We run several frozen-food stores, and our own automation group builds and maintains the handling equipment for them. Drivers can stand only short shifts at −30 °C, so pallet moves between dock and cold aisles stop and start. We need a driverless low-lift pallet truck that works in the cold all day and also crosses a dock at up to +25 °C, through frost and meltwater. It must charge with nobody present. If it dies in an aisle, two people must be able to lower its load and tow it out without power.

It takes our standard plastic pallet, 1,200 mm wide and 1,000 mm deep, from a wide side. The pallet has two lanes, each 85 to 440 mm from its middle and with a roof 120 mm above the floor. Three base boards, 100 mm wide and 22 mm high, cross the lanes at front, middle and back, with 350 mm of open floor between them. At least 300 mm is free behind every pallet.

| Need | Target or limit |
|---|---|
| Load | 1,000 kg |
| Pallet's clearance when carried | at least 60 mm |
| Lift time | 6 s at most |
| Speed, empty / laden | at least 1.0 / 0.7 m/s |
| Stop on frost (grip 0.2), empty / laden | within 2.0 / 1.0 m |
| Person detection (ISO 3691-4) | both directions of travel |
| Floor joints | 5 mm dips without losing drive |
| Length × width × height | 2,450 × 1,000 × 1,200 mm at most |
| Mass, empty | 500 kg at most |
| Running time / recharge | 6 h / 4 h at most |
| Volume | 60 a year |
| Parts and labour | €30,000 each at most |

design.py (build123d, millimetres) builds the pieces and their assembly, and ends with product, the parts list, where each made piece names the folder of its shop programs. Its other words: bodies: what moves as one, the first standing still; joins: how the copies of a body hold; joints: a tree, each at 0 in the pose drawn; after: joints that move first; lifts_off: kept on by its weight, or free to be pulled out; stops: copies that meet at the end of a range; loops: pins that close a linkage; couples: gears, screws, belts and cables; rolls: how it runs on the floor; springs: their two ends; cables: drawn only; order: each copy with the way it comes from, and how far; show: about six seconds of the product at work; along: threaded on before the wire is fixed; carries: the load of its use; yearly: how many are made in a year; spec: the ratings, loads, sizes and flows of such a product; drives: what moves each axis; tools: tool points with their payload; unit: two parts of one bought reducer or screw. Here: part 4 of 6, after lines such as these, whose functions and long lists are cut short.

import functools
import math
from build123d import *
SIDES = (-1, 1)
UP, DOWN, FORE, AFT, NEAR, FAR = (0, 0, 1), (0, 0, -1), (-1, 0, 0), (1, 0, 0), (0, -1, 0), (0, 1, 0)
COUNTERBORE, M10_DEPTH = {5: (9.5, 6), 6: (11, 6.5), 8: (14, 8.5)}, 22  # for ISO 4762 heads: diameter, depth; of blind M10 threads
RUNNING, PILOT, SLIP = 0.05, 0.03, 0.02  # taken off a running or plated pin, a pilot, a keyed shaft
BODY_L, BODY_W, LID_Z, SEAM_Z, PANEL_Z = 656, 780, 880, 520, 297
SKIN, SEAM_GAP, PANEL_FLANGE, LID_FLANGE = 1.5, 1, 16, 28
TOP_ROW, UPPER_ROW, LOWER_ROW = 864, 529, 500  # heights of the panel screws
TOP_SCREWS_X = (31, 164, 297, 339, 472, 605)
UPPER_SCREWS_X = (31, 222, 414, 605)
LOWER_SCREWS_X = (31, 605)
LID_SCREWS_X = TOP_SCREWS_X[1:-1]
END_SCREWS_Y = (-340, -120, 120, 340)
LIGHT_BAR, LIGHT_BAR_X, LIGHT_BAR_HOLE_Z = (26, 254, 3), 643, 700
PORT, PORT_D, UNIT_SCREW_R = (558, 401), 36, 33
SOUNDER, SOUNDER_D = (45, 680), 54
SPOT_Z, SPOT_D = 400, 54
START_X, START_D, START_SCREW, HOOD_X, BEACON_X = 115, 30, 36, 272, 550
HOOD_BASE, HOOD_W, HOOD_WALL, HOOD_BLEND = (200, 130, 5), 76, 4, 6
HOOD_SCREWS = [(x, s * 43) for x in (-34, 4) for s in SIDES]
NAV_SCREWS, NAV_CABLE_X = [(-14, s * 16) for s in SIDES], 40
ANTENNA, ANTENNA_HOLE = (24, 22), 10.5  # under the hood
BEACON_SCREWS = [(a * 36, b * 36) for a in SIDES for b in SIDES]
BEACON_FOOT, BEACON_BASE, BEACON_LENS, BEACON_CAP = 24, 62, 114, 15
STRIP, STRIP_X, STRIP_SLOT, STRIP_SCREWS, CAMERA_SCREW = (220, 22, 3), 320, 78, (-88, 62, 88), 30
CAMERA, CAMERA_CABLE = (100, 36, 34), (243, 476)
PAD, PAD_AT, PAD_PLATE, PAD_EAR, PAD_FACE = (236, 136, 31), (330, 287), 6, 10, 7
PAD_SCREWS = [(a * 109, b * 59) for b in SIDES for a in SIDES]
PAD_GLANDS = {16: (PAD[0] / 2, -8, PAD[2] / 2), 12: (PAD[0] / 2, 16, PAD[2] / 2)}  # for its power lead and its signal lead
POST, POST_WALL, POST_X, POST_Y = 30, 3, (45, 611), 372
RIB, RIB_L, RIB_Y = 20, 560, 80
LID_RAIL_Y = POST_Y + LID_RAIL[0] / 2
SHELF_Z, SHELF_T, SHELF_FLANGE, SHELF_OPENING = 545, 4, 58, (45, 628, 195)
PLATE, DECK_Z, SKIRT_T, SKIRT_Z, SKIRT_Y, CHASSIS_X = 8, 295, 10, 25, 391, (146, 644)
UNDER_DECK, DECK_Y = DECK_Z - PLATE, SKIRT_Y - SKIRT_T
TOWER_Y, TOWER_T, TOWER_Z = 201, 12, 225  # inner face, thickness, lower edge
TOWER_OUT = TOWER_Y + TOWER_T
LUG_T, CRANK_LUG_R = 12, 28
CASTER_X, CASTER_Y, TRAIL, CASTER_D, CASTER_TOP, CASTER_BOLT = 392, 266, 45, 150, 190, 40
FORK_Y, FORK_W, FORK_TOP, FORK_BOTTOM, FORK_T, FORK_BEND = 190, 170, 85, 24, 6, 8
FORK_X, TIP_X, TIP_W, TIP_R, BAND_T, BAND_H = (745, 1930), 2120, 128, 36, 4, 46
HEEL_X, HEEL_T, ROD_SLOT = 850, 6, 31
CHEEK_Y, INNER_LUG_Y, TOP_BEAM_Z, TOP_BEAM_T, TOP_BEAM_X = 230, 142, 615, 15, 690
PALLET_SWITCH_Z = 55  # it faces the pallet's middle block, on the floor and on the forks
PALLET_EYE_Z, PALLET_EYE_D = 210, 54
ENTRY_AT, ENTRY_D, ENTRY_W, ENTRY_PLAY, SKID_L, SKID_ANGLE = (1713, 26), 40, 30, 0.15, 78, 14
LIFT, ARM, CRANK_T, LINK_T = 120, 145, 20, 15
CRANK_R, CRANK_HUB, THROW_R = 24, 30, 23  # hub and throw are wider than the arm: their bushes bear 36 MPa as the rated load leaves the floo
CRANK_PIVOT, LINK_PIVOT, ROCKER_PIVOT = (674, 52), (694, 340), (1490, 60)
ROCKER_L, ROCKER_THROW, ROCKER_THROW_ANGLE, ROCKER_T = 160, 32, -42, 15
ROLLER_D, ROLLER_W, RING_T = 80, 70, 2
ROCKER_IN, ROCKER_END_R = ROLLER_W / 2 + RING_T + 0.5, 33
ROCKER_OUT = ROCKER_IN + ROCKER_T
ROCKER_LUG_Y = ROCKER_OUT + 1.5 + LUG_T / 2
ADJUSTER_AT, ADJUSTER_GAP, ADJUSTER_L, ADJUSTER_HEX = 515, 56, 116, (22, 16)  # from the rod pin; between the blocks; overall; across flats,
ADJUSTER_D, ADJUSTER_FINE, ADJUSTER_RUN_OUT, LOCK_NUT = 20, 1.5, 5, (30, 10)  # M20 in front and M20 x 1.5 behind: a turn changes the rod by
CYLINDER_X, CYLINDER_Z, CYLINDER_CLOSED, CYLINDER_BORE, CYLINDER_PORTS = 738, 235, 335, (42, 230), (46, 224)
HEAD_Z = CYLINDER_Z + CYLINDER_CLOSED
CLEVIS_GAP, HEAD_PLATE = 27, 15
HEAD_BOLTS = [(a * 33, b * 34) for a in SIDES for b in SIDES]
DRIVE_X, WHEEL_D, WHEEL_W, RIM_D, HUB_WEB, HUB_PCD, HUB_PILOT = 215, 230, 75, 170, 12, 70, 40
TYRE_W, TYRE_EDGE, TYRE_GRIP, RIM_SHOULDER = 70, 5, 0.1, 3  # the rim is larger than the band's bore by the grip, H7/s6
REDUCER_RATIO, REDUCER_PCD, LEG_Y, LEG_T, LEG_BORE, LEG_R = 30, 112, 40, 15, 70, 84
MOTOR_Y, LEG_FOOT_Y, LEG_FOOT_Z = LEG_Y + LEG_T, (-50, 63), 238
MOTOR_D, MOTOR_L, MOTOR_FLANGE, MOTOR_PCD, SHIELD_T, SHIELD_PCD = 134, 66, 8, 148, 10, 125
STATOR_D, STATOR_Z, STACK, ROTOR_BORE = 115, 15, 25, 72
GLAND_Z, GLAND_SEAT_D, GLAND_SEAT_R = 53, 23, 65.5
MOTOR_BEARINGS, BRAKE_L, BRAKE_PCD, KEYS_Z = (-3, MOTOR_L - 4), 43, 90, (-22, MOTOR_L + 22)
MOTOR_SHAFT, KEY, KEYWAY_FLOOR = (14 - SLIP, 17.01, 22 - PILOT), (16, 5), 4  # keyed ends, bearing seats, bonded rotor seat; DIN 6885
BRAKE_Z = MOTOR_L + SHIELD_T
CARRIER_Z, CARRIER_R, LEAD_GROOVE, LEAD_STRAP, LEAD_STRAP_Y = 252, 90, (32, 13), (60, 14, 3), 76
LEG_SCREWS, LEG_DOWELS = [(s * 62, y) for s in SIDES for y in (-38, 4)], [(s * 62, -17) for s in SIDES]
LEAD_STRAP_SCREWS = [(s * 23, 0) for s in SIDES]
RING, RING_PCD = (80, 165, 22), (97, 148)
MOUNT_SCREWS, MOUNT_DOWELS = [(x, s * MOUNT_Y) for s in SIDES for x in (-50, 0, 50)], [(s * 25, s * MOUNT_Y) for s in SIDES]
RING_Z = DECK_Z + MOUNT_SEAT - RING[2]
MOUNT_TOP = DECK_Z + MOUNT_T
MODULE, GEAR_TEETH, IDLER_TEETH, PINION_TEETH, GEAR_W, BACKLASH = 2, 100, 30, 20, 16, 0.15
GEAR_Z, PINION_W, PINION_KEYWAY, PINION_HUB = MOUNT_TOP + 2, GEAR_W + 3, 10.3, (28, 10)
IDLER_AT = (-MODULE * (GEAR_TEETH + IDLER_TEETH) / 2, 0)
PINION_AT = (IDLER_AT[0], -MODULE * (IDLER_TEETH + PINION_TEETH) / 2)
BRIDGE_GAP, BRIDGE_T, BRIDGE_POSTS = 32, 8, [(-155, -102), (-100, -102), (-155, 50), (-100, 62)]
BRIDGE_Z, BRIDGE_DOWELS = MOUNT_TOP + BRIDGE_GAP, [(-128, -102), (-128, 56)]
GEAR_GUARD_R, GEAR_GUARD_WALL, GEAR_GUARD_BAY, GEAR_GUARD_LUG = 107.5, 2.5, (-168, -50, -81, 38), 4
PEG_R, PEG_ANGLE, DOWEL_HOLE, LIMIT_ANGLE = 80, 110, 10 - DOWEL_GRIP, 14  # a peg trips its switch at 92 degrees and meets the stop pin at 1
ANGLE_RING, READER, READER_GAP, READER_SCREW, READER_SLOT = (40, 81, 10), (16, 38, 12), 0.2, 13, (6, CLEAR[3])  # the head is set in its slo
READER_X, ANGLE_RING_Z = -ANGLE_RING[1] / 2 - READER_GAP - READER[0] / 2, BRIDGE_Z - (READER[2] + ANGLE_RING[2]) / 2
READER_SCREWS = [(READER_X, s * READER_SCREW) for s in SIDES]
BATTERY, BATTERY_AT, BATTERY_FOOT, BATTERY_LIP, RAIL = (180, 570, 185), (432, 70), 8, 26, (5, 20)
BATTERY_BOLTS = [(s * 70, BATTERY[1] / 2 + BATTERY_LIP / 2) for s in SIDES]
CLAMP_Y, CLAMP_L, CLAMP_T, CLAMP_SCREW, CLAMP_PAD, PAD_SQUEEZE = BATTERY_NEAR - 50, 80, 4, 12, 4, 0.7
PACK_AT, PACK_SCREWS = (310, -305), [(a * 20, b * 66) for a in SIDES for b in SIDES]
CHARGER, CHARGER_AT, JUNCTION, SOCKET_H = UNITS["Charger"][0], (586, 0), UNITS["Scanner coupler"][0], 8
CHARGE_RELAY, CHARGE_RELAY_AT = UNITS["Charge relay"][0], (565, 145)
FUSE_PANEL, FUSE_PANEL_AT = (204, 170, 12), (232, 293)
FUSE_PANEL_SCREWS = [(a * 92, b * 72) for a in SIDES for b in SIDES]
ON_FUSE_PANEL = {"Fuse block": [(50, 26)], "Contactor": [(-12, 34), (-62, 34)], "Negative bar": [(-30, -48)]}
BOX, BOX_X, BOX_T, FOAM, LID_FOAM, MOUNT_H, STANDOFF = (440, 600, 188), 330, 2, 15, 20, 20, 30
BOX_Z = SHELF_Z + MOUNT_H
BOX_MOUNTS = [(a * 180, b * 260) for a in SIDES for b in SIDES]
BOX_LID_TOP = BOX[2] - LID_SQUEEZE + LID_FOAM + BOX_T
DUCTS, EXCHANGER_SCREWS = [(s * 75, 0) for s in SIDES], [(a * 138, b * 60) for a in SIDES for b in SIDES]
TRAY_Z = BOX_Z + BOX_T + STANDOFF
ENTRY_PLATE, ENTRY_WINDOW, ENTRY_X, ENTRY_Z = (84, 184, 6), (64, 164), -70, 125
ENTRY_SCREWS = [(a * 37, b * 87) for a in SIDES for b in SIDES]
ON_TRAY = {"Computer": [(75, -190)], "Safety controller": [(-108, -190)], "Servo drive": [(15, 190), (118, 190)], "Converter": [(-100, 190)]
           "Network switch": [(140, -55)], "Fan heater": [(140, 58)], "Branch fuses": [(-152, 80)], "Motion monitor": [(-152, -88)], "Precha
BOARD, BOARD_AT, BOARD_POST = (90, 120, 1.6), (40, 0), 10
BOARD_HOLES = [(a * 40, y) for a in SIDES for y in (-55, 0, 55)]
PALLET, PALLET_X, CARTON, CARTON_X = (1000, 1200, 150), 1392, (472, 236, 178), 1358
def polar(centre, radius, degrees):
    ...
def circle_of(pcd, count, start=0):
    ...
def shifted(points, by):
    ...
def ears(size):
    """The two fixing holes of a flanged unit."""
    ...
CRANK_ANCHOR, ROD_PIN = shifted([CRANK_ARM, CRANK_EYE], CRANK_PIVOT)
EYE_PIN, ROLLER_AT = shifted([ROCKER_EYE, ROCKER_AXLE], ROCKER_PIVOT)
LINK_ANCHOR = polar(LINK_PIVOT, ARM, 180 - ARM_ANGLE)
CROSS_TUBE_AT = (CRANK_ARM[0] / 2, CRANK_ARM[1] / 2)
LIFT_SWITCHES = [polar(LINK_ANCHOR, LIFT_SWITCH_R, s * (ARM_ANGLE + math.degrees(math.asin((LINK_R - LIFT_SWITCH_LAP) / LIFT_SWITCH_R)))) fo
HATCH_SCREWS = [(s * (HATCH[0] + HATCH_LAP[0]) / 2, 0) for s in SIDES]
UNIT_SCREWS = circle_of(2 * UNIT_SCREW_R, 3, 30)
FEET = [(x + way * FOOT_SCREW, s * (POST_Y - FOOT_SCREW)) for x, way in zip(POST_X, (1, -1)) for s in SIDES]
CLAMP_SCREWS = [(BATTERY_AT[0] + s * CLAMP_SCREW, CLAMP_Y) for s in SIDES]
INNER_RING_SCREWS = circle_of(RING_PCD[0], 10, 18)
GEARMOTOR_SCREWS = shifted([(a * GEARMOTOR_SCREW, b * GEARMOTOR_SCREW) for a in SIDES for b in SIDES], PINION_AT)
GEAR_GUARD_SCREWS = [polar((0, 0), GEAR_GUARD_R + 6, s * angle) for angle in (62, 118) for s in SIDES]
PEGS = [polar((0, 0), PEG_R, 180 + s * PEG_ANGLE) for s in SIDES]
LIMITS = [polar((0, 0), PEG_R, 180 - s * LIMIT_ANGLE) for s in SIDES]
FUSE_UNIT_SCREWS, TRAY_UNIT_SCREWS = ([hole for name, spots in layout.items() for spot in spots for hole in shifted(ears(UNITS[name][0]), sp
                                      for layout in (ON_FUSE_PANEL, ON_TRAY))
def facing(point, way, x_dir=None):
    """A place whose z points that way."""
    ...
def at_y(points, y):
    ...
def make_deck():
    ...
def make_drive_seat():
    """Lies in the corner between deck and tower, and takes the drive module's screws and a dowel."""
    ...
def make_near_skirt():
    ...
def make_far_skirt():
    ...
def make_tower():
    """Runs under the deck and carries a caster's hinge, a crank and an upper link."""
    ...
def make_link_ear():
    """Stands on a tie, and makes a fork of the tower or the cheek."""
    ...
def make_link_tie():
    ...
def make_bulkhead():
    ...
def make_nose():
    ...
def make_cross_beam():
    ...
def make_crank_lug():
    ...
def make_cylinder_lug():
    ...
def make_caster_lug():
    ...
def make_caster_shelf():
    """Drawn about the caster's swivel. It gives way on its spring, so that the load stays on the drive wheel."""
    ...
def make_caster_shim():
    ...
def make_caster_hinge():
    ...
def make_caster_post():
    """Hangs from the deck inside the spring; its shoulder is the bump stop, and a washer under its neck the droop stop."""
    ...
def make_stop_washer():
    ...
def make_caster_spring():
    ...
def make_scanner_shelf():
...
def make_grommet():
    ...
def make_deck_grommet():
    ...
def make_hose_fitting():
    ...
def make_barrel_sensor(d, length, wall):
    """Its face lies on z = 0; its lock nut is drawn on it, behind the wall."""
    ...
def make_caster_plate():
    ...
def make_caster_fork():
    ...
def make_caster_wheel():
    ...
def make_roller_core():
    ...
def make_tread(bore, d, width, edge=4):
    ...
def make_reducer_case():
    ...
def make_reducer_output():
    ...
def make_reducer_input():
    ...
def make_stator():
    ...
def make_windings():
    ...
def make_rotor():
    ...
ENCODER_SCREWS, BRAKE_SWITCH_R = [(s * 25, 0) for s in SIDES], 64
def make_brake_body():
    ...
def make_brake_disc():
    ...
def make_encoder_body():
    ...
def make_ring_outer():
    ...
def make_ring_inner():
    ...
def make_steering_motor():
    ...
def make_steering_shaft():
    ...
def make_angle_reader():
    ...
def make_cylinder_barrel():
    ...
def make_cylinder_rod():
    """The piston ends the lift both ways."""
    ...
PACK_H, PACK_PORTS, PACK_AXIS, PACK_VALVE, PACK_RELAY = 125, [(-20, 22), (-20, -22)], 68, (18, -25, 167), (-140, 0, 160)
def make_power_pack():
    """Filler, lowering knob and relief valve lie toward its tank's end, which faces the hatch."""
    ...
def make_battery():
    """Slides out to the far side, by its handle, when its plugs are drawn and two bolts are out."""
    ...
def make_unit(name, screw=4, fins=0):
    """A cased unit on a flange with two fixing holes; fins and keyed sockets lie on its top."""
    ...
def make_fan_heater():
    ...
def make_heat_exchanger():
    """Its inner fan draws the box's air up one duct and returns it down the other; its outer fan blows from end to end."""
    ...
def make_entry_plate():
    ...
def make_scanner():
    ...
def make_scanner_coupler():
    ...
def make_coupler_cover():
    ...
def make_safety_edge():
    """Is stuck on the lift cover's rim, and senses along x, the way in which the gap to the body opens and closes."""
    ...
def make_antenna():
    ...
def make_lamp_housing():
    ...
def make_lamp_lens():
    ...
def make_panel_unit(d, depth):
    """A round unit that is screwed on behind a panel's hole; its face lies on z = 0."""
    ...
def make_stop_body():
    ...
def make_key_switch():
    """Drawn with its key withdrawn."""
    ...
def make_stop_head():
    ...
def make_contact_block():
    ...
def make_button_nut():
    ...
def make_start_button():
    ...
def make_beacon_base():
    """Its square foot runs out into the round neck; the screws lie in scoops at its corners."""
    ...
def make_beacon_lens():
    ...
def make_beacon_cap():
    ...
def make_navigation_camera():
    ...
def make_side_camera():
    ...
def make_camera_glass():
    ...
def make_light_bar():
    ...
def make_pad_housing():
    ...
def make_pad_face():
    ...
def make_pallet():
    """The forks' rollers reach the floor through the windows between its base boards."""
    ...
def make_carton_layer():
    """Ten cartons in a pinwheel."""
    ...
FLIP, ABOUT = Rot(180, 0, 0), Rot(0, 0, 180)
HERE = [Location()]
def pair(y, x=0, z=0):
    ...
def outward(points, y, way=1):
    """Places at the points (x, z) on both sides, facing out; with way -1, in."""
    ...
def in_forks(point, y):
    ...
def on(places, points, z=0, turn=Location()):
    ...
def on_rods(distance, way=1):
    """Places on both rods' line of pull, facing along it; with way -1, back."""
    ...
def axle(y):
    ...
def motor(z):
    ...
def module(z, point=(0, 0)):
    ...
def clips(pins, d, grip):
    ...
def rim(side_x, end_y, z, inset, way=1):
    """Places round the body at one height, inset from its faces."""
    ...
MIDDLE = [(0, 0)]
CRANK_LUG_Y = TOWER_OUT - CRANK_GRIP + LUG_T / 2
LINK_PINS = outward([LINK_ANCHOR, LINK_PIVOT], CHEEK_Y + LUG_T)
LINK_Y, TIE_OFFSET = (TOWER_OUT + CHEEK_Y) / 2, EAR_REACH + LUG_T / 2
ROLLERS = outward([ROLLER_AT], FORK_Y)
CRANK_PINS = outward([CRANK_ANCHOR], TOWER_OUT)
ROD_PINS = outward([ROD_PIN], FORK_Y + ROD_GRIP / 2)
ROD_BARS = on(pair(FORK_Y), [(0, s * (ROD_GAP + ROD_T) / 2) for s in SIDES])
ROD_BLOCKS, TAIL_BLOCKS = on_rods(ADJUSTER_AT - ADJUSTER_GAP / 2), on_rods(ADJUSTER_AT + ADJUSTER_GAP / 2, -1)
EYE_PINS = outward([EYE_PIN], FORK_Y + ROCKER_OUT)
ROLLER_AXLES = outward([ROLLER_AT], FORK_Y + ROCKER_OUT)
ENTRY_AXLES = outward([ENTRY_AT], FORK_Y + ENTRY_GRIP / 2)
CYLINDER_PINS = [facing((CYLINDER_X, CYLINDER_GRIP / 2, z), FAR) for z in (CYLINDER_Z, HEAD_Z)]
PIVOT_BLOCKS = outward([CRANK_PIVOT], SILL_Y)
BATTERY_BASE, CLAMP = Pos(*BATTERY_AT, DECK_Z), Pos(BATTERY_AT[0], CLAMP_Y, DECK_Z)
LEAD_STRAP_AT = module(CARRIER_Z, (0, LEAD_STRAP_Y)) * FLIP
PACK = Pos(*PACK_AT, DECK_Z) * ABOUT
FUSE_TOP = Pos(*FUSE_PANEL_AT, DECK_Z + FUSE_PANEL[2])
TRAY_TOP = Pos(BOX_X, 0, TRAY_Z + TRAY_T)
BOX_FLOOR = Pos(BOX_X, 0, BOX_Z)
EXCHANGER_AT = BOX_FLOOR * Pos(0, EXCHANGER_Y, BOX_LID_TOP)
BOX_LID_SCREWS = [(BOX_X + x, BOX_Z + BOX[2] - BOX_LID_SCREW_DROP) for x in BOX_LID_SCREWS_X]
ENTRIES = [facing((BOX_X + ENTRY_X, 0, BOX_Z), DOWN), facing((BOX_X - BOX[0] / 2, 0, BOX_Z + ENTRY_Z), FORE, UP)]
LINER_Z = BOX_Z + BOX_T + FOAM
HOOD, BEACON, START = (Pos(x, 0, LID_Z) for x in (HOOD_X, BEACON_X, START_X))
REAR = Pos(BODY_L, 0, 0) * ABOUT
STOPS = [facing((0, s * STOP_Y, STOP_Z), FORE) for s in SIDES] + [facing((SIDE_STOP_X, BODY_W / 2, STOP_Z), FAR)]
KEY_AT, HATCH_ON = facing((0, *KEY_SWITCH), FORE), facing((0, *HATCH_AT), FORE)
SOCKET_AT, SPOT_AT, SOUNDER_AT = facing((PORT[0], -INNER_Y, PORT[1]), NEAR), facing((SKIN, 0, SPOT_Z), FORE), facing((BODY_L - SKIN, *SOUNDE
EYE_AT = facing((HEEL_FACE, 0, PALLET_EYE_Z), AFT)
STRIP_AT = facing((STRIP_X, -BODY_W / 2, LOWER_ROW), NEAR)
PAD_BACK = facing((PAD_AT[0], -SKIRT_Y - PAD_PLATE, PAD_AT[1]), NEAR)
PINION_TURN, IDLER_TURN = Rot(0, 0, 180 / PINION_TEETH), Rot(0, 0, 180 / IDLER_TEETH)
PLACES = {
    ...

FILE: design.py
    "Pallet switch": [facing((HEEL_X - 1, 0, PALLET_SWITCH_Z), AFT)],
    "Pallet camera": [EYE_AT],
    "Pallet camera screw": on([EYE_AT], UNIT_SCREWS, HEEL_T),
    "Entry roller": outward([ENTRY_AT], FORK_Y - ENTRY_W / 2),
    "Entry axle": ENTRY_AXLES,
    "Entry shim": ENTRY_AXLES,
    "Entry circlip": clips(ENTRY_AXLES, 12, ENTRY_GRIP),
    # Lift linkage
    "Bell crank": pair(FORK_Y, *CRANK_PIVOT),
    "Cross tube": [facing(at_y(shifted([CROSS_TUBE_AT], CRANK_PIVOT), 0)[0], FAR)],
    "Crank bush": outward([CRANK_ANCHOR], FORK_Y - CRANK_T / 2),
    "Hub bush": outward([CRANK_PIVOT], FORK_Y - CRANK_HUB / 2),
    "Throw bush": outward([ROD_PIN], FORK_Y - CRANK_HUB / 2),
    "Crank shaft": PIVOT_BLOCKS,
    "Crank spacer": outward([CRANK_PIVOT], INNER_LUG_Y + LUG_T),
    "Crank pin": CRANK_PINS,
    "Crank shim": CRANK_PINS,
    "Crank circlip": clips(CRANK_PINS, 25, CRANK_GRIP),
    "Pin set screw": [place * FLIP for place in pair(CRANK_LUG_Y, CRANK_ANCHOR[0], CRANK_ANCHOR[1] - (25 - RUNNING) / 2 - 16)],
    "Rod bar": ROD_BARS,
    "Rod block": ROD_BLOCKS,
    "Rod lock nut": ROD_BLOCKS,
    "Rod screw": on_rods(ADJUSTER_AT),
    "Tail lock nut": TAIL_BLOCKS,
    "Tail block": TAIL_BLOCKS,
    "Tail bar": ROD_BARS,
    "Rod eye": pair(FORK_Y, *EYE_PIN),
    "Eye bush": in_forks(EYE_PIN, ROCKER_IN - 21),
    "Rod pin": ROD_PINS,
    "Rod shim": ROD_PINS,
    "Rod circlip": clips(ROD_PINS, 25, ROD_GRIP),
    "Rod set screw": [bar * facing(point, (1, 0, 1), FAR) for bar in ROD_BARS for point in at_y([polar(ROD_PIN, (25 - RUNNING) / 2 + 12, 45)], 0)],
    "Rocker plate": on(pair(FORK_Y, *ROCKER_PIVOT), [(0, s * (ROCKER_IN + ROCKER_T / 2)) for s in SIDES]),
    "Rocker web": pair(FORK_Y, ROCKER_PIVOT[0] + 85, ROCKER_PIVOT[1] - 14),
    "Rocker bush": in_forks(ROCKER_PIVOT, ROCKER_IN),
    "Rocker pin": outward([ROCKER_PIVOT], FORK_Y),
    "Roll pin": pair(FORK_Y + ROCKER_LUG_Y, ROCKER_PIVOT[0], ROCKER_PIVOT[1] - 15),
    "Eye pin": EYE_PINS,
    "Eye shim": EYE_PINS,
    "Eye circlip": clips(EYE_PINS, 16, 2 * ROCKER_OUT),
    "Roller core": ROLLERS,
    "Roller tread": ROLLERS,
    "Roller bearing inner": in_forks(ROLLER_AT, ROLLER_W / 2 - 14),
    "Roller bearing outer": in_forks(ROLLER_AT, ROLLER_W / 2 - 14),
    "Roller spacer": in_forks(ROLLER_AT, ROLLER_W / 2),
    "Roller axle": ROLLER_AXLES,
    "Roller shim": ROLLER_AXLES,
    "Roller circlip": clips(ROLLER_AXLES, 20, 2 * ROCKER_OUT),
    "Upper link": pair(LINK_Y, *LINK_PIVOT),
    "Link bush": outward([LINK_ANCHOR, LINK_PIVOT], LINK_Y - LINK_T / 2),
    "Tower tie": pair(LINK_Y, LINK_ANCHOR[0] - TIE_OFFSET, LINK_ANCHOR[1]),
    "Tower ear": pair(CHEEK_Y + LUG_T / 2, *LINK_ANCHOR),
    "Cheek tie": pair(LINK_Y, LINK_PIVOT[0] + TIE_OFFSET, LINK_PIVOT[1]),
    "Cheek ear": [place * ABOUT for place in pair(TOWER_Y + LUG_T / 2, *LINK_PIVOT)],
    "Link pin": LINK_PINS,
    "Link shim": LINK_PINS,
    "Link circlip": clips(LINK_PINS, 16, LINK_GRIP),
    "Lift switch": [facing(point, FAR) for point in at_y(LIFT_SWITCHES, TOWER_OUT - 0.5)],
    "Cylinder barrel": [Pos(CYLINDER_X, 0, CYLINDER_Z)],
    "Cylinder rod": [Pos(CYLINDER_X, 0, CYLINDER_Z)],
    "Cylinder pin": CYLINDER_PINS,
    "Cylinder shim": CYLINDER_PINS,
    "Cylinder circlip": clips(CYLINDER_PINS, 20, CYLINDER_GRIP),

    "Cylinder fitting": [facing((CYLINDER_X, -35, CYLINDER_Z + z), NEAR) for z in CYLINDER_PORTS],
    "Head plate": [Pos(CYLINDER_X, 0, TOP_BEAM_Z - HEAD_PLATE)],
    "Head lug": pair((CLEVIS_GAP + LUG_T) / 2, CYLINDER_X, HEAD_Z),
    "Head bolt": on([Pos(CYLINDER_X, 0, TOP_BEAM_Z)], HEAD_BOLTS, TOP_BEAM_T),
    # Traction
    "Drive tyre": [axle(0)],
    "Wheel hub": [axle(0)],
    "Wheel bolt": on([axle(-WHEEL_W / 2)], circle_of(HUB_PCD, 5, 90), 0, FLIP),
    "Reducer case": [axle(0)],
    "Reducer output": [axle(0)],
    "Reducer input": [axle(0)],
    "Reducer screw": on([motor(0)], circle_of(REDUCER_PCD, 6, 30)),
    "Wheel leg": [axle(LEG_Y)],
    "Leg foot": [module(LEG_FOOT_Z)],
    "Motor housing": [motor(0)],
    "Motor screw": on([motor(MOTOR_FLANGE)], circle_of(MOTOR_PCD, 6)),
    "Motor gland": [motor(GLAND_Z) * facing((0, -GLAND_SEAT_R, 0), NEAR)],
    "Motor stator": [motor(STATOR_Z)],
    "Motor windings": [motor(STATOR_Z)],
    "Motor rotor": [motor(STATOR_Z - 2)],
    "Rotor hub": [motor(STATOR_Z - 2)],
    "Motor shaft": [motor(0)],
    "Motor key": [motor(z) * Pos(0, KEYWAY_FLOOR, 0) for z in KEYS_Z],
    "Motor bearing inner": [motor(z) for z in MOTOR_BEARINGS],
    "Motor bearing outer": [motor(z) for z in MOTOR_BEARINGS],
    "End shield": [motor(0)],
    "Shield screw": on([motor(BRAKE_Z)], circle_of(SHIELD_PCD, 6)),
    "Brake body": [motor(BRAKE_Z)],
    "Brake disc": [motor(BRAKE_Z)],
    "Brake screw": on([motor(BRAKE_Z + BRAKE_L)], circle_of(BRAKE_PCD, 3, 90)),
    "Encoder body": [motor(BRAKE_Z + BRAKE_L)],
    "Encoder hub": [motor(BRAKE_Z + BRAKE_L + 0.5)],
    "Encoder screw": on([motor(BRAKE_Z + BRAKE_L)], ENCODER_SCREWS, 3),
    # Steering
    "Carrier disc": [module(CARRIER_Z)],
    "Leg dowel": on([module(RING_Z - 1)], LEG_DOWELS, 0, FLIP),
    "Leg screw": on([module(LEG_FOOT_Z)], LEG_SCREWS, 0, FLIP),
    "Lead strap": [LEAD_STRAP_AT],
    "Lead strap screw": on([LEAD_STRAP_AT], LEAD_STRAP_SCREWS, LEAD_STRAP[2]),
    "Ring bearing outer": [module(RING_Z)],
    "Ring bearing inner": [module(RING_Z)],
    "Ring screw": on([module(RING_Z)], circle_of(RING_PCD[1], 10), 5.4, FLIP),
    "Mount plate": [module(DECK_Z)],
    "Mount dowel": on([module(UNDER_DECK - 10)], MOUNT_DOWELS),
    "Mount screw": on([module(MOUNT_TOP)], MOUNT_SCREWS),
    "Steering gear": [module(GEAR_Z)],
    "Gear screw": on([module(GEAR_Z)], INNER_RING_SCREWS, GEAR_W - COUNTERBORE[5][1]),
    "Stop peg": on([module(GEAR_Z)], PEGS),
    "Angle ring": [module(ANGLE_RING_Z)],
    "Idler washer": [module(MOUNT_TOP, IDLER_AT)],
    "Idler gear": [module(MOUNT_TOP + 3, IDLER_AT) * IDLER_TURN],
    "Idler bush": [module(MOUNT_TOP + 3, IDLER_AT)],
    "Idler shoulder screw": [module(MOUNT_TOP + 2.5, IDLER_AT)],
    "Steering pinion": [module(GEAR_Z, PINION_AT) * PINION_TURN],
    "Pinion set screw": [module(GEAR_Z, PINION_AT) * PINION_TURN * facing((-(16 - SLIP) / 2 - 6, 0, PINION_W + PINION_HUB[1] / 2), FORE)],
    "Steering motor": [module(BRIDGE_Z + BRIDGE_T, PINION_AT)],
    "Steering shaft": [module(BRIDGE_Z + BRIDGE_T, PINION_AT) * PINION_TURN],
    "Gearmotor screw": on([module(BRIDGE_Z)], GEARMOTOR_SCREWS, 0, FLIP),
    "Steering bridge": [module(BRIDGE_Z)],
    "Pinion guard": [module(MOUNT_TOP)],
    "Gear guard": [module(MOUNT_TOP)],
    "Gear guard screw": on([module(MOUNT_TOP)], GEAR_GUARD_SCREWS, GEAR_GUARD_LUG),
    "Bridge spacer": on([module(MOUNT_TOP)], BRIDGE_POSTS),
    "Bridge dowel": on([module(DECK_Z)], BRIDGE_DOWELS),
    "Bridge screw": on([module(BRIDGE_Z)], BRIDGE_POSTS, BRIDGE_T),
    "Stop pin": [module(BRIDGE_Z + BRIDGE_T - 20, (-PEG_R, 0))],
    "Limit switch": on([module(BRIDGE_Z - 2)], LIMITS, 0, FLIP),
    "Angle reader": [module(BRIDGE_Z, (READER_X, 0))],
    "Reader washer": on([module(BRIDGE_Z + BRIDGE_T)], READER_SCREWS),
    "Reader screw": on([module(BRIDGE_Z + BRIDGE_T)], READER_SCREWS, 0.5),
    # Supply
    "Battery": [BATTERY_BASE],
    "Battery bolt": on([BATTERY_BASE], BATTERY_BOLTS, BATTERY_FOOT),
    "Battery clamp": [CLAMP],
    "Clamp pad": on([CLAMP], [(0, CLAMP_LIP_Y)], CLAMP_LIP_Z),
    "Clamp screw": on(HERE, CLAMP_SCREWS, DECK_Z + CLAMP_T),
    "Power pack": [PACK],
    "Pack screw": on([PACK], PACK_SCREWS, 8),
    "Pack fitting": on([PACK], PACK_PORTS, PACK_H),
    "Charger": [Pos(*CHARGER_AT, DECK_Z)],
    "Charger screw": on([Pos(*CHARGER_AT, DECK_Z)], ears(CHARGER), 3),
    "Charge relay": [Pos(*CHARGE_RELAY_AT, DECK_Z)],
    "Relay screw": on([Pos(*CHARGE_RELAY_AT, DECK_Z)], ears(CHARGE_RELAY), 3),
    "Fuse panel": [Pos(*FUSE_PANEL_AT, DECK_Z)],
    "Fuse panel washer": on([FUSE_TOP], FUSE_PANEL_SCREWS),
    "Fuse panel screw": on([FUSE_TOP], FUSE_PANEL_SCREWS, 1.6),
    **{name: on([FUSE_TOP], spots) for name, spots in ON_FUSE_PANEL.items()},
    "Fuse unit screw": on([FUSE_TOP], FUSE_UNIT_SCREWS, 3),
    # Body frame and electronics box
    "Body post": [Pos(POST_X[end], s * POST_Y, FOOT_TOP) * Rot(0, 0, turn) for end, s, turn in ((0, -1, 0), (0, 1, 270), (1, -1, 90), (1, 1, 180))],
    "Lid rail": pair(LID_RAIL_Y, 0, LID_Z - SKIN),
    "Post foot": on(HERE, FEET, DECK_Z),
    "Foot screw": on(HERE, FEET, FOOT_TOP),
    "Body shelf": [Pos(BODY_L / 2, 0, SHELF_Z) * FLIP],
    "Rubber mount": on([BOX_FLOOR], BOX_MOUNTS, -MOUNT_H),
    "Mount nut": on([BOX_FLOOR], BOX_MOUNTS, -MOUNT_H - SHELF_T, FLIP),
    "Electronics box": [BOX_FLOOR],
    "Box clinch nut": on(ENTRIES, ENTRY_SCREWS, -BOX_T, FLIP) + outward(BOX_LID_SCREWS, BOX[1] / 2 - BOX_T, -1),
    "Entry plate": ENTRIES,
    "Entry screw": on(ENTRIES, ENTRY_SCREWS, ENTRY_PLATE[2]),
    "Floor liner": [Pos(BOX_X, 0, BOX_Z + BOX_T)],
    "Side liner": pair((LINER_W - FOAM) / 2, BOX_X, LINER_Z),
    "Front liner": [Pos(BOX_X - (LINER_L - FOAM) / 2, 0, LINER_Z)],
    "Rear liner": [Pos(BOX_X + (LINER_L - FOAM) / 2, 0, LINER_Z)],
    "Lid liner": [Pos(BOX_X, 0, LINER_Z + LINER_H)],
    "Standoff": on([BOX_FLOOR], BOX_MOUNTS, BOX_T),
    "Mounting plate": [Pos(BOX_X, 0, TRAY_Z)],
    "Standoff screw": on([TRAY_TOP], BOX_MOUNTS),
    **{name: on([TRAY_TOP], spots) for name, spots in ON_TRAY.items()},
    "Unit screw": on([TRAY_TOP], TRAY_UNIT_SCREWS, 3),
    "Board post": on([TRAY_TOP], shifted(BOARD_HOLES, BOARD_AT)),
    "Output board": on([TRAY_TOP], [BOARD_AT], BOARD_POST),
    "Board screw": on([TRAY_TOP], shifted(BOARD_HOLES, BOARD_AT), BOARD_POST + BOARD[2]),
    "Box lid": [BOX_FLOOR * Pos(0, 0, BOX_LID_TOP) * FLIP],
    "Exchanger clinch nut": on([EXCHANGER_AT], EXCHANGER_SCREWS, -BOX_T, FLIP),
    "Heat exchanger": [EXCHANGER_AT],
    "Exchanger screw": on([EXCHANGER_AT], EXCHANGER_SCREWS, 3),
    "Box lid screw": outward(BOX_LID_SCREWS, BOX[1] / 2 + BOX_T),
    # Lid, panels and what they carry
    "Lid": [Pos(BODY_L / 2, 0, LID_Z) * FLIP],
    "Lid rib": [facing(((BODY_L - RIB_L) / 2, s * RIB_Y, LID_Z - SKIN), AFT) * Rot(0, 0, turn) for s, turn in zip(SIDES, (270, 180))],
    "Lid clinch nut": rim(TOP_SCREWS_X, END_SCREWS_Y, TOP_ROW, 2 * SKIN, -1) + on([HOOD], HOOD_SCREWS, -SKIN, FLIP) + on([BEACON], BEACON_SCREWS, -SKIN, FLIP),
    "Lid screw": on(pair(LID_RAIL_Y, 0, LID_Z), [(x, 0) for x in LID_SCREWS_X]),
    "Hood": [HOOD],
    "Hood screw": on([HOOD], HOOD_SCREWS, HOOD_BASE[2]),
    "Navigation camera": [HOOD],
    "Antenna": on([HOOD], [ANTENNA]),
    "Antenna nut": on([HOOD], [ANTENNA], -SKIN, FLIP),
    "Beacon base": [BEACON],
    "Beacon lens": on([BEACON], MIDDLE, BEACON_BASE),
    "Beacon cap": on([BEACON], MIDDLE, BEACON_BASE + BEACON_LENS),
    "Beacon screw": on([BEACON], BEACON_SCREWS, BEACON_FOOT),
    "Lid unit screw": on([HOOD], NAV_SCREWS, -SKIN, FLIP),
    "Start button": on([START], MIDDLE, -SKIN),
    "Button screw": on([START], [(s * START_SCREW, 0) for s in SIDES]),
    "Upper side panel": pair((BODY_W - SKIN) / 2)[:1],
    "Upper far panel": pair((BODY_W - SKIN) / 2)[1:],
    "Lower near panel": pair((BODY_W - SKIN) / 2)[:1],
    "Lower far panel": pair((BODY_W - SKIN) / 2)[1:],
    "Upper front panel": HERE,
    "Lower front panel": HERE,
    "Hatch clinch nut": on([HATCH_ON], HATCH_SCREWS, -SKIN, FLIP),
    "Hatch": [HATCH_ON],
    "Hatch screw": on([HATCH_ON], HATCH_SCREWS, SKIN),
    "Upper rear panel": [REAR],
    "Lower rear panel": [REAR],
    "Side panel screw": rim(TOP_SCREWS_X, (), TOP_ROW, 0) + rim(UPPER_SCREWS_X, (), UPPER_ROW, 0) + rim(LOWER_SCREWS_X, (), LOWER_ROW, 0),
    "End panel screw": [place for z in (TOP_ROW, UPPER_ROW, LOWER_ROW) for place in rim((), END_SCREWS_Y, z, 0)],
    "Light bar": outward([(LIGHT_BAR_X, LID_Z - LIGHT_BAR[1] / 2)], BODY_W / 2),
    "Stop button": STOPS,
    "Stop button head": STOPS,
    "Stop button contacts": STOPS,
    "Stop button nut": on(STOPS, MIDDLE, 2 - SKIN),
    "Key switch": [KEY_AT],
    "Key switch nut": on([KEY_AT], MIDDLE, 2 - SKIN),
    "Service socket": [SOCKET_AT],
    "Blue spot lamp": [SPOT_AT],
    "Warning sounder": [SOUNDER_AT],
    "Panel unit screw": on([SOCKET_AT, SPOT_AT, SOUNDER_AT], UNIT_SCREWS, SKIN),
    "Camera strip": [STRIP_AT],
    "Side camera": on([STRIP_AT], MIDDLE, STRIP[2]),
    "Camera glass": on([STRIP_AT], MIDDLE, STRIP[2]),
    "Camera screw": on([STRIP_AT], [(s * CAMERA_SCREW, 0) for s in SIDES], 0, FLIP),
    "Strip screw": on([STRIP_AT], [(x, 0) for x in STRIP_SCREWS], STRIP[2]),
    "Camera grommet": outward([CAMERA_CABLE], BODY_W / 2)[:1] + on([HOOD], [(NAV_CABLE_X, 0)]),
    "Pad plate": on([PAD_BACK], MIDDLE, -PAD_PLATE),
    "Pad housing": [PAD_BACK],
    "Pad face": [PAD_BACK],
    "Pad gland": [PAD_BACK * facing(PAD_GLANDS[16], AFT)],
    "Signal gland": [PAD_BACK * facing(PAD_GLANDS[12], AFT)],
    "Lower pad screw": on([PAD_BACK], PAD_SCREWS[:2], PAD_EAR),
    "Upper pad screw": on([PAD_BACK], PAD_SCREWS[2:], PAD_EAR),
    # Load
    "Pallet": [Pos(PALLET_X, 0, 0)],
    "Carton layer": [Pos(CARTON_X, 0, PALLET[2] + (k + 0.5) * CARTON[2]) * turn for k, turn in enumerate((FLIP, FLIP, Location()))],
}

SCREWS = {
    "Side plate bolt": ("ISO7380", 10, 16), "Guard screw": ("ISO7380", 5, 12), "Scanner screw": ("ISO4762", 5, 20), "Coupler screw": ("ISO4762", 4, 8),
    "Lamp screw": ("ISO4762", 5, 16), "Caster bolt": ("ISO4762", 10, 25), "Axle screw": ("ISO10642", 6, 16), "Shaft bolt": ("ISO4017", 10, 30),
    "Block screw": ("ISO4762", 6, 12), "Cover screw": ("ISO7380", 5, 8), "Head bolt": ("ISO4762", 10, 30), "Wheel bolt": ("ISO4762", 10, 25),
    "Reducer screw": ("ISO10642", 8, 25), "Motor screw": ("ISO4762", 6, 20), "Shield screw": ("ISO4762", 4, 20), "Brake screw": ("ISO4762", 5, 55),
    "Encoder screw": ("ISO4762", 3, 8), "Leg screw": ("ISO4762", 10, 35), "Ring screw": ("ISO4762", 5, 30), "Gear screw": ("ISO4762", 5, 60),
    "Gearmotor screw": ("ISO4762", 5, 16), "Bridge screw": ("ISO4762", 8, 55), "Reader screw": ("ISO4762", 3, 14), "Mount screw": ("ISO4762", 10, 40),
    "Post screw": ("ISO10642", 8, 25), "Clamp screw": ("ISO4762", 8, 12), "Pack screw": ("ISO4762", 8, 16), "Charger screw": ("ISO4762", 6, 10),
    "Fuse panel screw": ("ISO4762", 6, 20), "Fuse unit screw": ("ISO4762", 4, 12), "Foot screw": ("ISO4762", 6, 12), "Entry screw": ("ISO7380", 4, 12),
    "Standoff screw": ("ISO4762", 6, 16), "Unit screw": ("ISO4762", 4, 10), "Board screw": ("ISO4762", 3, 6), "Box lid screw": ("ISO7380", 4, 8),
    "Hood screw": ("ISO7380", 4, 10), "Lid unit screw": ("ISO7380", 4, 8), "Side panel screw": ("ISO7380", 4, 8), "End panel screw": ("ISO7380", 4, 8),
    "Panel unit screw": ("ISO7380", 3, 6), "Camera screw": ("ISO10642", 3, 8), "Strip screw": ("ISO7380", 4, 10), "Lower pad screw": ("ISO4762", 5, 25),
    "Upper pad screw": ("ISO4762", 5, 16), "Pin set screw": ("ISO4026", 6, 16), "Button screw": ("ISO7380", 3, 6),
    "Pinion set screw": ("ISO4026", 5, 6), "Gear guard screw": ("ISO7380", 5, 12), "Exchanger screw": ("ISO7380", 4, 8), "Disc screw": ("ISO7380", 5, 8),
    "Washer screw": ("ISO4017", 8, 20), "Battery bolt": ("ISO4017", 8, 16), "Lead strap screw": ("ISO4762", 4, 10), "Pallet camera screw": ("ISO10642", 3, 10),
    "Relay screw": ("ISO4762", 4, 10), "Lid screw": ("ISO7380", 4, 8), "Beacon screw": ("ISO4762", 4, 30), "Rod set screw": ("ISO4026", 5, 12),
}
BRIGHT_SCREWS = ("Side plate bolt", "Guard screw", "Shaft bolt", "Strip screw", "Lid screw", "Beacon screw")


def copies(name, piece=None):
    piece = make_screw(*SCREWS[name]) if piece is None else piece
    return [place * piece for place in PLACES[name]]


if __name__ == "__main__":
    assembly = Compound(children=[
        *copies("Deck", make_deck()),  # Deck
        *copies("Near skirt", make_near_skirt()),  # Near skirt
        *copies("Far skirt", make_far_skirt()),  # Far skirt
        *copies("Tower", make_tower()),  # Tower
        *copies("Bulkhead", make_bulkhead()),  # Bulkhead
        *copies("Nose", make_nose()),  # Nose
        *copies("Cross beam", make_cross_beam()),  # Cross beam
        *copies("Crank lug", make_crank_lug()),  # Crank lug
        *copies("Cylinder lug", make_cylinder_lug()),  # Cylinder lug
        *copies("Caster lug", make_caster_lug()),  # Caster lug
        *copies("Drive seat", make_drive_seat()),  # Drive seat
        *copies("Battery rail", make_battery_rail()),  # Battery rail
        *copies("Tow eye", make_eye_bolt()),  # Tow eye
        *copies("Tow eye nut", make_nut(12, 18, 10.8)),  # Tow eye nut
        *copies("Scanner shelf", make_scanner_shelf()),  # Scanner shelf
        *copies("Near side plate", make_near_side_plate()),  # Near side plate
        *copies("Far side plate", make_far_side_plate()),  # Far side plate
        *copies("Side plate bolt"),  # Side plate bolt
        *copies("Skirt plug", make_skirt_plug()),  # Skirt plug
        *copies("Leg guard", make_leg_guard()),  # Leg guard
        *copies("Guard screw"),  # Guard screw
        *copies("Scanner foot", make_scanner_foot()),  # Scanner foot
        *copies("Scanner", make_scanner()),  # Scanner
        *copies("Scanner screw"),  # Scanner screw
        *copies("Scanner coupler", make_scanner_coupler()),  # Scanner coupler
        *copies("Coupler cover", make_coupler_cover()),  # Coupler cover
        *copies("Coupler screw"),  # Coupler screw
        *copies("Deck grommet", make_deck_grommet()),  # Deck grommet
        *copies("Lamp housing", make_lamp_housing()),  # Lamp housing
        *copies("Lamp lens", make_lamp_lens()),  # Lamp lens
        *copies("Lamp screw"),  # Lamp screw
        *copies("Caster shelf", make_caster_shelf()),  # Caster shelf
        *copies("Caster hinge", make_caster_hinge()),  # Caster hinge
        *copies("Hinge bush", make_bush(16, 20)),  # Hinge bush
        *copies("Hinge pin", make_hinge_pin()),  # Hinge pin
        *copies("Hinge shim", make_shim(16)),  # Hinge shim
        *copies("Hinge circlip", make_circlip(16)),  # Hinge circlip
        *copies("Caster post", make_caster_post()),  # Caster post
        *copies("Post screw"),  # Post screw
        *copies("Caster spring", make_caster_spring()),  # Caster spring
        *copies("Stop washer", make_stop_washer()),  # Stop washer
        *copies("Washer screw"),  # Washer screw
        *copies("Caster shim", make_caster_shim()),  # Caster shim
        *copies("Caster plate", make_caster_plate()),  # Caster plate
        *copies("Caster fork", make_caster_fork()),  # Caster fork
        *copies("Caster bolt"),  # Caster bolt
        *copies("Caster wheel", make_caster_wheel()),  # Caster wheel
        *copies("Caster tread", make_tread(124, CASTER_D, 40)),  # Caster tread
        *copies("Caster axle", make_caster_axle()),  # Caster axle
        *copies("Caster bearing inner", make_ring(20, 28.6, 14)),  # Caster bearing inner
        *copies("Caster bearing outer", make_ring(29.2, 47, 14)),  # Caster bearing outer
        *copies("Caster spacer", make_ring(20.1, 28, RING_T)),  # Caster spacer
        *copies("Disc strap", make_disc_strap()),  # Disc strap
        *copies("Axle screw"),  # Axle screw
        *copies("Side disc", make_side_disc()),  # Side disc
        *copies("Disc screw"),  # Disc screw
        *copies("Fork", make_fork()),  # Fork
        *copies("Root plate", make_root_plate()),  # Root plate
        *copies("Fork conduit", make_fork_conduit()),  # Fork conduit
        *copies("Tip plate", make_tip_plate()),  # Tip plate
        *copies("Tip band", make_tip_band()),  # Tip band
        *copies("Heel plate", make_heel_plate()),  # Heel plate
        *copies("Cheek", make_cheek()),  # Cheek
        *copies("Inner lug", make_inner_lug()),  # Inner lug
        *copies("Top beam", make_top_beam()),  # Top beam
        *copies("Sill", make_sill()),  # Sill
        *copies("Rocker lug", make_rocker_lug()),  # Rocker lug
        *copies("Entry lug", make_entry_lug()),  # Entry lug
        *copies("Pivot block", make_pivot_block()),  # Pivot block
        *copies("Shaft bolt"),  # Shaft bolt
        *copies("Block screw"),  # Block screw
        *copies("Sill guard", make_sill_guard()),  # Sill guard
        *copies("Guard stud", make_clinch_stud()),  # Guard stud
        *copies("Guard nut", make_nut(6, 10, 5.2)),  # Guard nut
        *copies("Lift cover", make_lift_cover()),  # Lift cover
        *copies("Cover step", make_cover_step()),  # Cover step
        *copies("Safety edge", make_safety_edge()),  # Safety edge
        *copies("Cover screw"),  # Cover screw
        *copies("Tip sensor", make_barrel_sensor(18, 55, BAND_T - 1)),  # Tip sensor
        *copies("Pallet switch", make_barrel_sensor(18, 50, HEEL_T - 1)),  # Pallet switch
        *copies("Pallet camera", make_panel_unit(PALLET_EYE_D + 4, 40)),  # Pallet camera
        *copies("Pallet camera screw"),  # Pallet camera screw
        *copies("Entry roller", make_entry_roller()),  # Entry roller
        *copies("Entry axle", make_entry_axle()),  # Entry axle
        *copies("Entry shim", make_shim(12)),  # Entry shim
        *copies("Entry circlip", make_circlip(12)),  # Entry circlip
        *copies("Bell crank", make_bell_crank()),  # Bell crank
        *copies("Cross tube", make_cross_tube()),  # Cross tube
        *copies("Crank bush", make_bush(25, CRANK_T)),  # Crank bush
        *copies("Hub bush", make_bush(25, CRANK_HUB)),  # Hub bush
        *copies("Throw bush", make_bush(25, CRANK_HUB)),  # Throw bush
        *copies("Crank shaft", make_crank_shaft()),  # Crank shaft
        *copies("Crank spacer", make_crank_spacer()),  # Crank spacer
        *copies("Crank pin", make_crank_pin()),  # Crank pin
        *copies("Crank shim", make_shim(25)),  # Crank shim
        *copies("Crank circlip", make_circlip(25)),  # Crank circlip
        *copies("Pin set screw"),  # Pin set screw
        *copies("Rod bar", make_rod_bar()),  # Rod bar
        *copies("Rod block", make_rod_block()),  # Rod block
        *copies("Rod lock nut", make_nut(ADJUSTER_D, *LOCK_NUT)),  # Rod lock nut
        *copies("Rod screw", make_rod_screw()),  # Rod screw
        *copies("Tail lock nut", make_nut(ADJUSTER_D, *LOCK_NUT)),  # Tail lock nut
        *copies("Tail block", make_rod_block()),  # Tail block
        *copies("Tail bar", make_tail_bar()),  # Tail bar
        *copies("Rod eye", make_rod_eye()),  # Rod eye
        *copies("Eye bush", make_bush(16, 20)),  # Eye bush
        *copies("Rod pin", make_rod_pin()),  # Rod pin
        *copies("Rod shim", make_shim(25)),  # Rod shim
        *copies("Rod circlip", make_circlip(25)),  # Rod circlip
        *copies("Rod set screw"),  # Rod set screw
        *copies("Rocker plate", make_rocker_plate()),  # Rocker plate
        *copies("Rocker web", make_rocker_web()),  # Rocker web
        *copies("Rocker bush", make_bush(20, ROCKER_T)),  # Rocker bush
        *copies("Rocker pin", make_rocker_pin()),  # Rocker pin
        *copies("Roll pin", make_roll_pin()),  # Roll pin
        *copies("Eye pin", make_eye_pin()),  # Eye pin
        *copies("Eye shim", make_shim(16)),  # Eye shim
        *copies("Eye circlip", make_circlip(16)),  # Eye circlip
        *copies("Roller core", make_roller_core()),  # Roller core
        *copies("Roller tread", make_tread(62, ROLLER_D, ROLLER_W)),  # Roller tread
        *copies("Roller bearing inner", make_ring(20, 28.6, 14)),  # Roller bearing inner
        *copies("Roller bearing outer", make_ring(29.2, 47, 14)),  # Roller bearing outer
        *copies("Roller spacer", make_ring(20.1, 28, RING_T)),  # Roller spacer
        *copies("Roller axle", make_roller_axle()),  # Roller axle
        *copies("Roller shim", make_shim(20)),  # Roller shim
        *copies("Roller circlip", make_circlip(20)),  # Roller circlip
        *copies("Upper link", make_upper_link()),  # Upper link
        *copies("Link bush", make_bush(16, LINK_T)),  # Link bush
        *copies("Tower tie", make_link_tie()),  # Tower tie
        *copies("Tower ear", make_link_ear()),  # Tower ear
        *copies("Cheek tie", make_link_tie()),  # Cheek tie
        *copies("Cheek ear", make_link_ear()),  # Cheek ear
        *copies("Link pin", make_link_pin()),  # Link pin
        *copies("Link shim", make_shim(16)),  # Link shim
        *copies("Link circlip", make_circlip(16)),  # Link circlip
        *copies("Lift switch", make_barrel_sensor(12, 45, TOWER_T - 0.5)),  # Lift switch
        *copies("Cylinder barrel", make_cylinder_barrel()),  # Cylinder barrel
        *copies("Cylinder rod", make_cylinder_rod()),  # Cylinder rod
        *copies("Cylinder pin", make_cylinder_pin()),  # Cylinder pin
        *copies("Cylinder shim", make_shim(20)),  # Cylinder shim
        *copies("Cylinder circlip", make_circlip(20)),  # Cylinder circlip
        *copies("Cylinder fitting", make_hose_fitting()),  # Cylinder fitting
        *copies("Head plate", make_head_plate()),  # Head plate
        *copies("Head lug", make_head_lug()),  # Head lug
        *copies("Head bolt"),  # Head bolt
        *copies("Drive tyre", make_tread(RIM_D, WHEEL_D, TYRE_W, TYRE_EDGE)),  # Drive tyre
        *copies("Wheel hub", make_wheel_hub()),  # Wheel hub
        *copies("Wheel bolt"),  # Wheel bolt
        *copies("Reducer case", make_reducer_case()),  # Reducer case
        *copies("Reducer output", make_reducer_output()),  # Reducer output

        *copies("Reducer input", make_reducer_input()),  # Reducer input
        *copies("Reducer screw"),  # Reducer screw
        *copies("Wheel leg", make_wheel_leg()),  # Wheel leg
        *copies("Leg foot", make_leg_foot()),  # Leg foot
        *copies("Motor housing", make_motor_housing()),  # Motor housing
        *copies("Motor screw"),  # Motor screw
        *copies("Motor gland", make_gland()),  # Motor gland
        *copies("Motor stator", make_stator()),  # Motor stator
        *copies("Motor windings", make_windings()),  # Motor windings
        *copies("Motor rotor", make_rotor()),  # Motor rotor
        *copies("Rotor hub", make_rotor_hub()),  # Rotor hub
        *copies("Motor shaft", make_motor_shaft()),  # Motor shaft
        *copies("Motor key", make_key()),  # Motor key
        *copies("Motor bearing inner", make_ring(17, 22.8, 10)),  # Motor bearing inner
        *copies("Motor bearing outer", make_ring(23.3, 35, 10)),  # Motor bearing outer
        *copies("End shield", make_end_shield()),  # End shield
        *copies("Shield screw"),  # Shield screw
        *copies("Brake body", make_brake_body()),  # Brake body
        *copies("Brake disc", make_brake_disc()),  # Brake disc
        *copies("Brake screw"),  # Brake screw
        *copies("Encoder body", make_encoder_body()),  # Encoder body
        *copies("Encoder hub", make_ring(10, 16, 12)),  # Encoder hub
        *copies("Encoder screw"),  # Encoder screw
        *copies("Carrier disc", make_carrier_disc()),  # Carrier disc
        *copies("Leg dowel", make_dowel(8, 35)),  # Leg dowel
        *copies("Leg screw"),  # Leg screw
        *copies("Lead strap", make_lead_strap()),  # Lead strap
        *copies("Lead strap screw"),  # Lead strap screw
        *copies("Ring bearing outer", make_ring_outer()),  # Ring bearing outer
        *copies("Ring bearing inner", make_ring_inner()),  # Ring bearing inner
        *copies("Ring screw"),  # Ring screw
        *copies("Mount plate", make_mount_plate()),  # Mount plate
        *copies("Mount dowel", make_dowel(10, 30)),  # Mount dowel
        *copies("Mount screw"),  # Mount screw
        *copies("Steering gear", make_steering_gear()),  # Steering gear
        *copies("Gear screw"),  # Gear screw
        *copies("Stop peg", make_dowel(10, 26)),  # Stop peg
        *copies("Angle ring", make_ring(*ANGLE_RING)),  # Angle ring
        *copies("Idler washer", make_ring(13, 24, 2.5)),  # Idler washer
        *copies("Idler gear", make_idler_gear()),  # Idler gear
        *copies("Idler bush", make_bush(16, LINK_T)),  # Idler bush
        *copies("Idler shoulder screw", make_shoulder_screw()),  # Idler shoulder screw
        *copies("Steering pinion", make_steering_pinion()),  # Steering pinion
        *copies("Pinion set screw"),  # Pinion set screw
        *copies("Steering motor", make_steering_motor()),  # Steering motor
        *copies("Steering shaft", make_steering_shaft()),  # Steering shaft
        *copies("Gearmotor screw"),  # Gearmotor screw
        *copies("Steering bridge", make_steering_bridge()),  # Steering bridge
        *copies("Pinion guard", make_pinion_guard()),  # Pinion guard
        *copies("Gear guard", make_gear_guard()),  # Gear guard
        *copies("Gear guard screw"),  # Gear guard screw
        *copies("Bridge spacer", make_bridge_spacer()),  # Bridge spacer
        *copies("Bridge dowel", make_dowel(10, 60)),  # Bridge dowel
        *copies("Bridge screw"),  # Bridge screw
        *copies("Stop pin", make_dowel(10, 20)),  # Stop pin
        *copies("Limit switch", make_barrel_sensor(12, 45, BRIDGE_T + 2)),  # Limit switch
        *copies("Angle reader", make_angle_reader()),  # Angle reader
        *copies("Reader washer", make_ring(3.2, 7, 0.5)),  # Reader washer
        *copies("Reader screw"),  # Reader screw
        *copies("Battery", make_battery()),  # Battery
        *copies("Battery bolt"),  # Battery bolt
        *copies("Battery clamp", make_battery_clamp()),  # Battery clamp
        *copies("Clamp pad", make_clamp_pad()),  # Clamp pad
        *copies("Clamp screw"),  # Clamp screw
        *copies("Power pack", make_power_pack()),  # Power pack
        *copies("Pack screw"),  # Pack screw
        *copies("Pack fitting", make_hose_fitting()),  # Pack fitting
        *copies("Charger", make_unit("Charger", 6, fins=12)),  # Charger
        *copies("Charger screw"),  # Charger screw
        *copies("Charge relay", make_unit("Charge relay")),  # Charge relay
        *copies("Relay screw"),  # Relay screw
        *copies("Fuse panel", make_fuse_panel()),  # Fuse panel
        *copies("Fuse panel washer", make_ring(6.4, 12, 1.6)),  # Fuse panel washer
        *copies("Fuse panel screw"),  # Fuse panel screw
        *copies("Fuse block", make_unit("Fuse block")),  # Fuse block
        *copies("Contactor", make_unit("Contactor")),  # Contactor
        *copies("Negative bar", make_unit("Negative bar")),  # Negative bar
        *copies("Fuse unit screw"),  # Fuse unit screw
        *copies("Body post", make_body_post()),  # Body post
        *copies("Lid rail", make_lid_rail()),  # Lid rail
        *copies("Post foot", make_post_foot()),  # Post foot
        *copies("Foot screw"),  # Foot screw
        *copies("Body shelf", make_body_shelf()),  # Body shelf
        *copies("Rubber mount", make_rubber_mount()),  # Rubber mount
        *copies("Mount nut", make_nut(6, 10, 5.2)),  # Mount nut
        *copies("Electronics box", make_electronics_box()),  # Electronics box
        *copies("Box clinch nut", make_clinch_nut()),  # Box clinch nut
        *copies("Entry plate", make_entry_plate()),  # Entry plate
        *copies("Entry screw"),  # Entry screw
        *copies("Floor liner", make_floor_liner()),  # Floor liner
        *copies("Side liner", make_side_liner()),  # Side liner
        *copies("Front liner", make_front_liner()),  # Front liner
        *copies("Rear liner", make_rear_liner()),  # Rear liner
        *copies("Lid liner", make_lid_liner()),  # Lid liner
        *copies("Standoff", make_nut(6, 10, STANDOFF)),  # Standoff
        *copies("Mounting plate", make_mounting_plate()),  # Mounting plate
        *copies("Standoff screw"),  # Standoff screw
        *copies("Computer", make_unit("Computer", fins=18)),  # Computer
        *copies("Safety controller", make_unit("Safety controller")),  # Safety controller
        *copies("Servo drive", make_unit("Servo drive", fins=8)),  # Servo drive
        *copies("Converter", make_unit("Converter", fins=9)),  # Converter
        *copies("Network switch", make_unit("Network switch")),  # Network switch
        *copies("Fan heater", make_fan_heater()),  # Fan heater
        *copies("Branch fuses", make_unit("Branch fuses")),  # Branch fuses
        *copies("Motion monitor", make_unit("Motion monitor")),  # Motion monitor
        *copies("Precharge relay", make_unit("Precharge relay")),  # Precharge relay
        *copies("Unit screw"),  # Unit screw
        *copies("Board post", make_board_post()),  # Board post
        *copies("Output board", make_output_board()),  # Output board
        *copies("Board screw"),  # Board screw
        *copies("Box lid", make_box_lid()),  # Box lid
        *copies("Exchanger clinch nut", make_clinch_nut()),  # Exchanger clinch nut
        *copies("Heat exchanger", make_heat_exchanger()),  # Heat exchanger
        *copies("Exchanger screw"),  # Exchanger screw
        *copies("Box lid screw"),  # Box lid screw
        *copies("Lid", make_lid()),  # Lid
        *copies("Lid rib", make_lid_rib()),  # Lid rib
        *copies("Lid clinch nut", make_clinch_nut()),  # Lid clinch nut
        *copies("Lid screw"),  # Lid screw
        *copies("Hood", make_hood()),  # Hood
        *copies("Hood screw"),  # Hood screw
        *copies("Navigation camera", make_navigation_camera()),  # Navigation camera
        *copies("Antenna", make_antenna()),  # Antenna
        *copies("Antenna nut", make_nut(10, 14, 3)),  # Antenna nut
        *copies("Beacon base", make_beacon_base()),  # Beacon base
        *copies("Beacon lens", make_beacon_lens()),  # Beacon lens
        *copies("Beacon cap", make_beacon_cap()),  # Beacon cap
        *copies("Beacon screw"),  # Beacon screw
        *copies("Lid unit screw"),  # Lid unit screw
        *copies("Start button", make_start_button()),  # Start button
        *copies("Button screw"),  # Button screw
        *copies("Upper side panel", make_upper_side_panel()),  # Upper side panel
        *copies("Upper far panel", make_upper_far_panel()),  # Upper far panel
        *copies("Lower near panel", make_lower_near_panel()),  # Lower near panel
        *copies("Lower far panel", make_lower_far_panel()),  # Lower far panel
        *copies("Upper front panel", make_upper_front_panel()),  # Upper front panel
        *copies("Lower front panel", make_lower_front_panel()),  # Lower front panel
        *copies("Hatch clinch nut", make_clinch_nut()),  # Hatch clinch nut
        *copies("Hatch", make_hatch()),  # Hatch
        *copies("Hatch screw", make_thumb_screw()),  # Hatch screw
        *copies("Upper rear panel", make_upper_rear_panel()),  # Upper rear panel
        *copies("Lower rear panel", make_lower_rear_panel()),  # Lower rear panel
        *copies("Side panel screw"),  # Side panel screw
        *copies("End panel screw"),  # End panel screw
        *copies("Light bar", make_light_bar()),  # Light bar
        *copies("Stop button", make_stop_body()),  # Stop button
        *copies("Stop button head", make_stop_head()),  # Stop button head
        *copies("Stop button contacts", make_contact_block()),  # Stop button contacts
        *copies("Stop button nut", make_button_nut()),  # Stop button nut
        *copies("Key switch", make_key_switch()),  # Key switch
        *copies("Key switch nut", make_button_nut()),  # Key switch nut
        *copies("Service socket", make_panel_unit(PORT_D + 4, 30)),  # Service socket
        *copies("Blue spot lamp", make_panel_unit(SPOT_D + 4, 38)),  # Blue spot lamp
        *copies("Warning sounder", make_panel_unit(SOUNDER_D + 4, 40)),  # Warning sounder
        *copies("Panel unit screw"),  # Panel unit screw
        *copies("Camera strip", make_camera_strip()),  # Camera strip
        *copies("Side camera", make_side_camera()),  # Side camera
        *copies("Camera glass", make_camera_glass()),  # Camera glass
        *copies("Camera screw"),  # Camera screw
        *copies("Strip screw"),  # Strip screw
        *copies("Camera grommet", make_grommet()),  # Camera grommet
        *copies("Pad plate", make_pad_plate()),  # Pad plate
        *copies("Pad housing", make_pad_housing()),  # Pad housing
        *copies("Pad face", make_pad_face()),  # Pad face
        *copies("Pad gland", make_gland()),  # Pad gland
        *copies("Signal gland", make_small_gland()),  # Signal gland
        *copies("Lower pad screw"),  # Lower pad screw
        *copies("Upper pad screw"),  # Upper pad screw
        *copies("Pallet", make_pallet()),  # Pallet
        *copies("Carton layer", make_carton_layer()),  # Carton layer
    ])


# ---------------------------------------------------------------- Product

TURQUOISE, WHITE, GREY = "#2fa3bd paint", "#e9e7dd paint", "#c5c6d0 paint"
# For work at -30 C, S235 and S355 are ordered in grade J2, and 42CrMo4 quenched and tempered.
S235, S355, DC01, CRMO, AL6061, AL5052 = "mild steel S235", "structural steel S355", "steel DC01", "alloy steel 42CrMo4", "aluminium 6061-T6", "aluminium 5052-H32"


def made(material, finish, *names, **more):
    return {name: {"folder": name.lower().replace(" ", "_"), "material": material, "finish": finish, **more} for name in names}


def standard(designation, *names, **more):
    return {name: {"bought": designation, **more} for name in names}
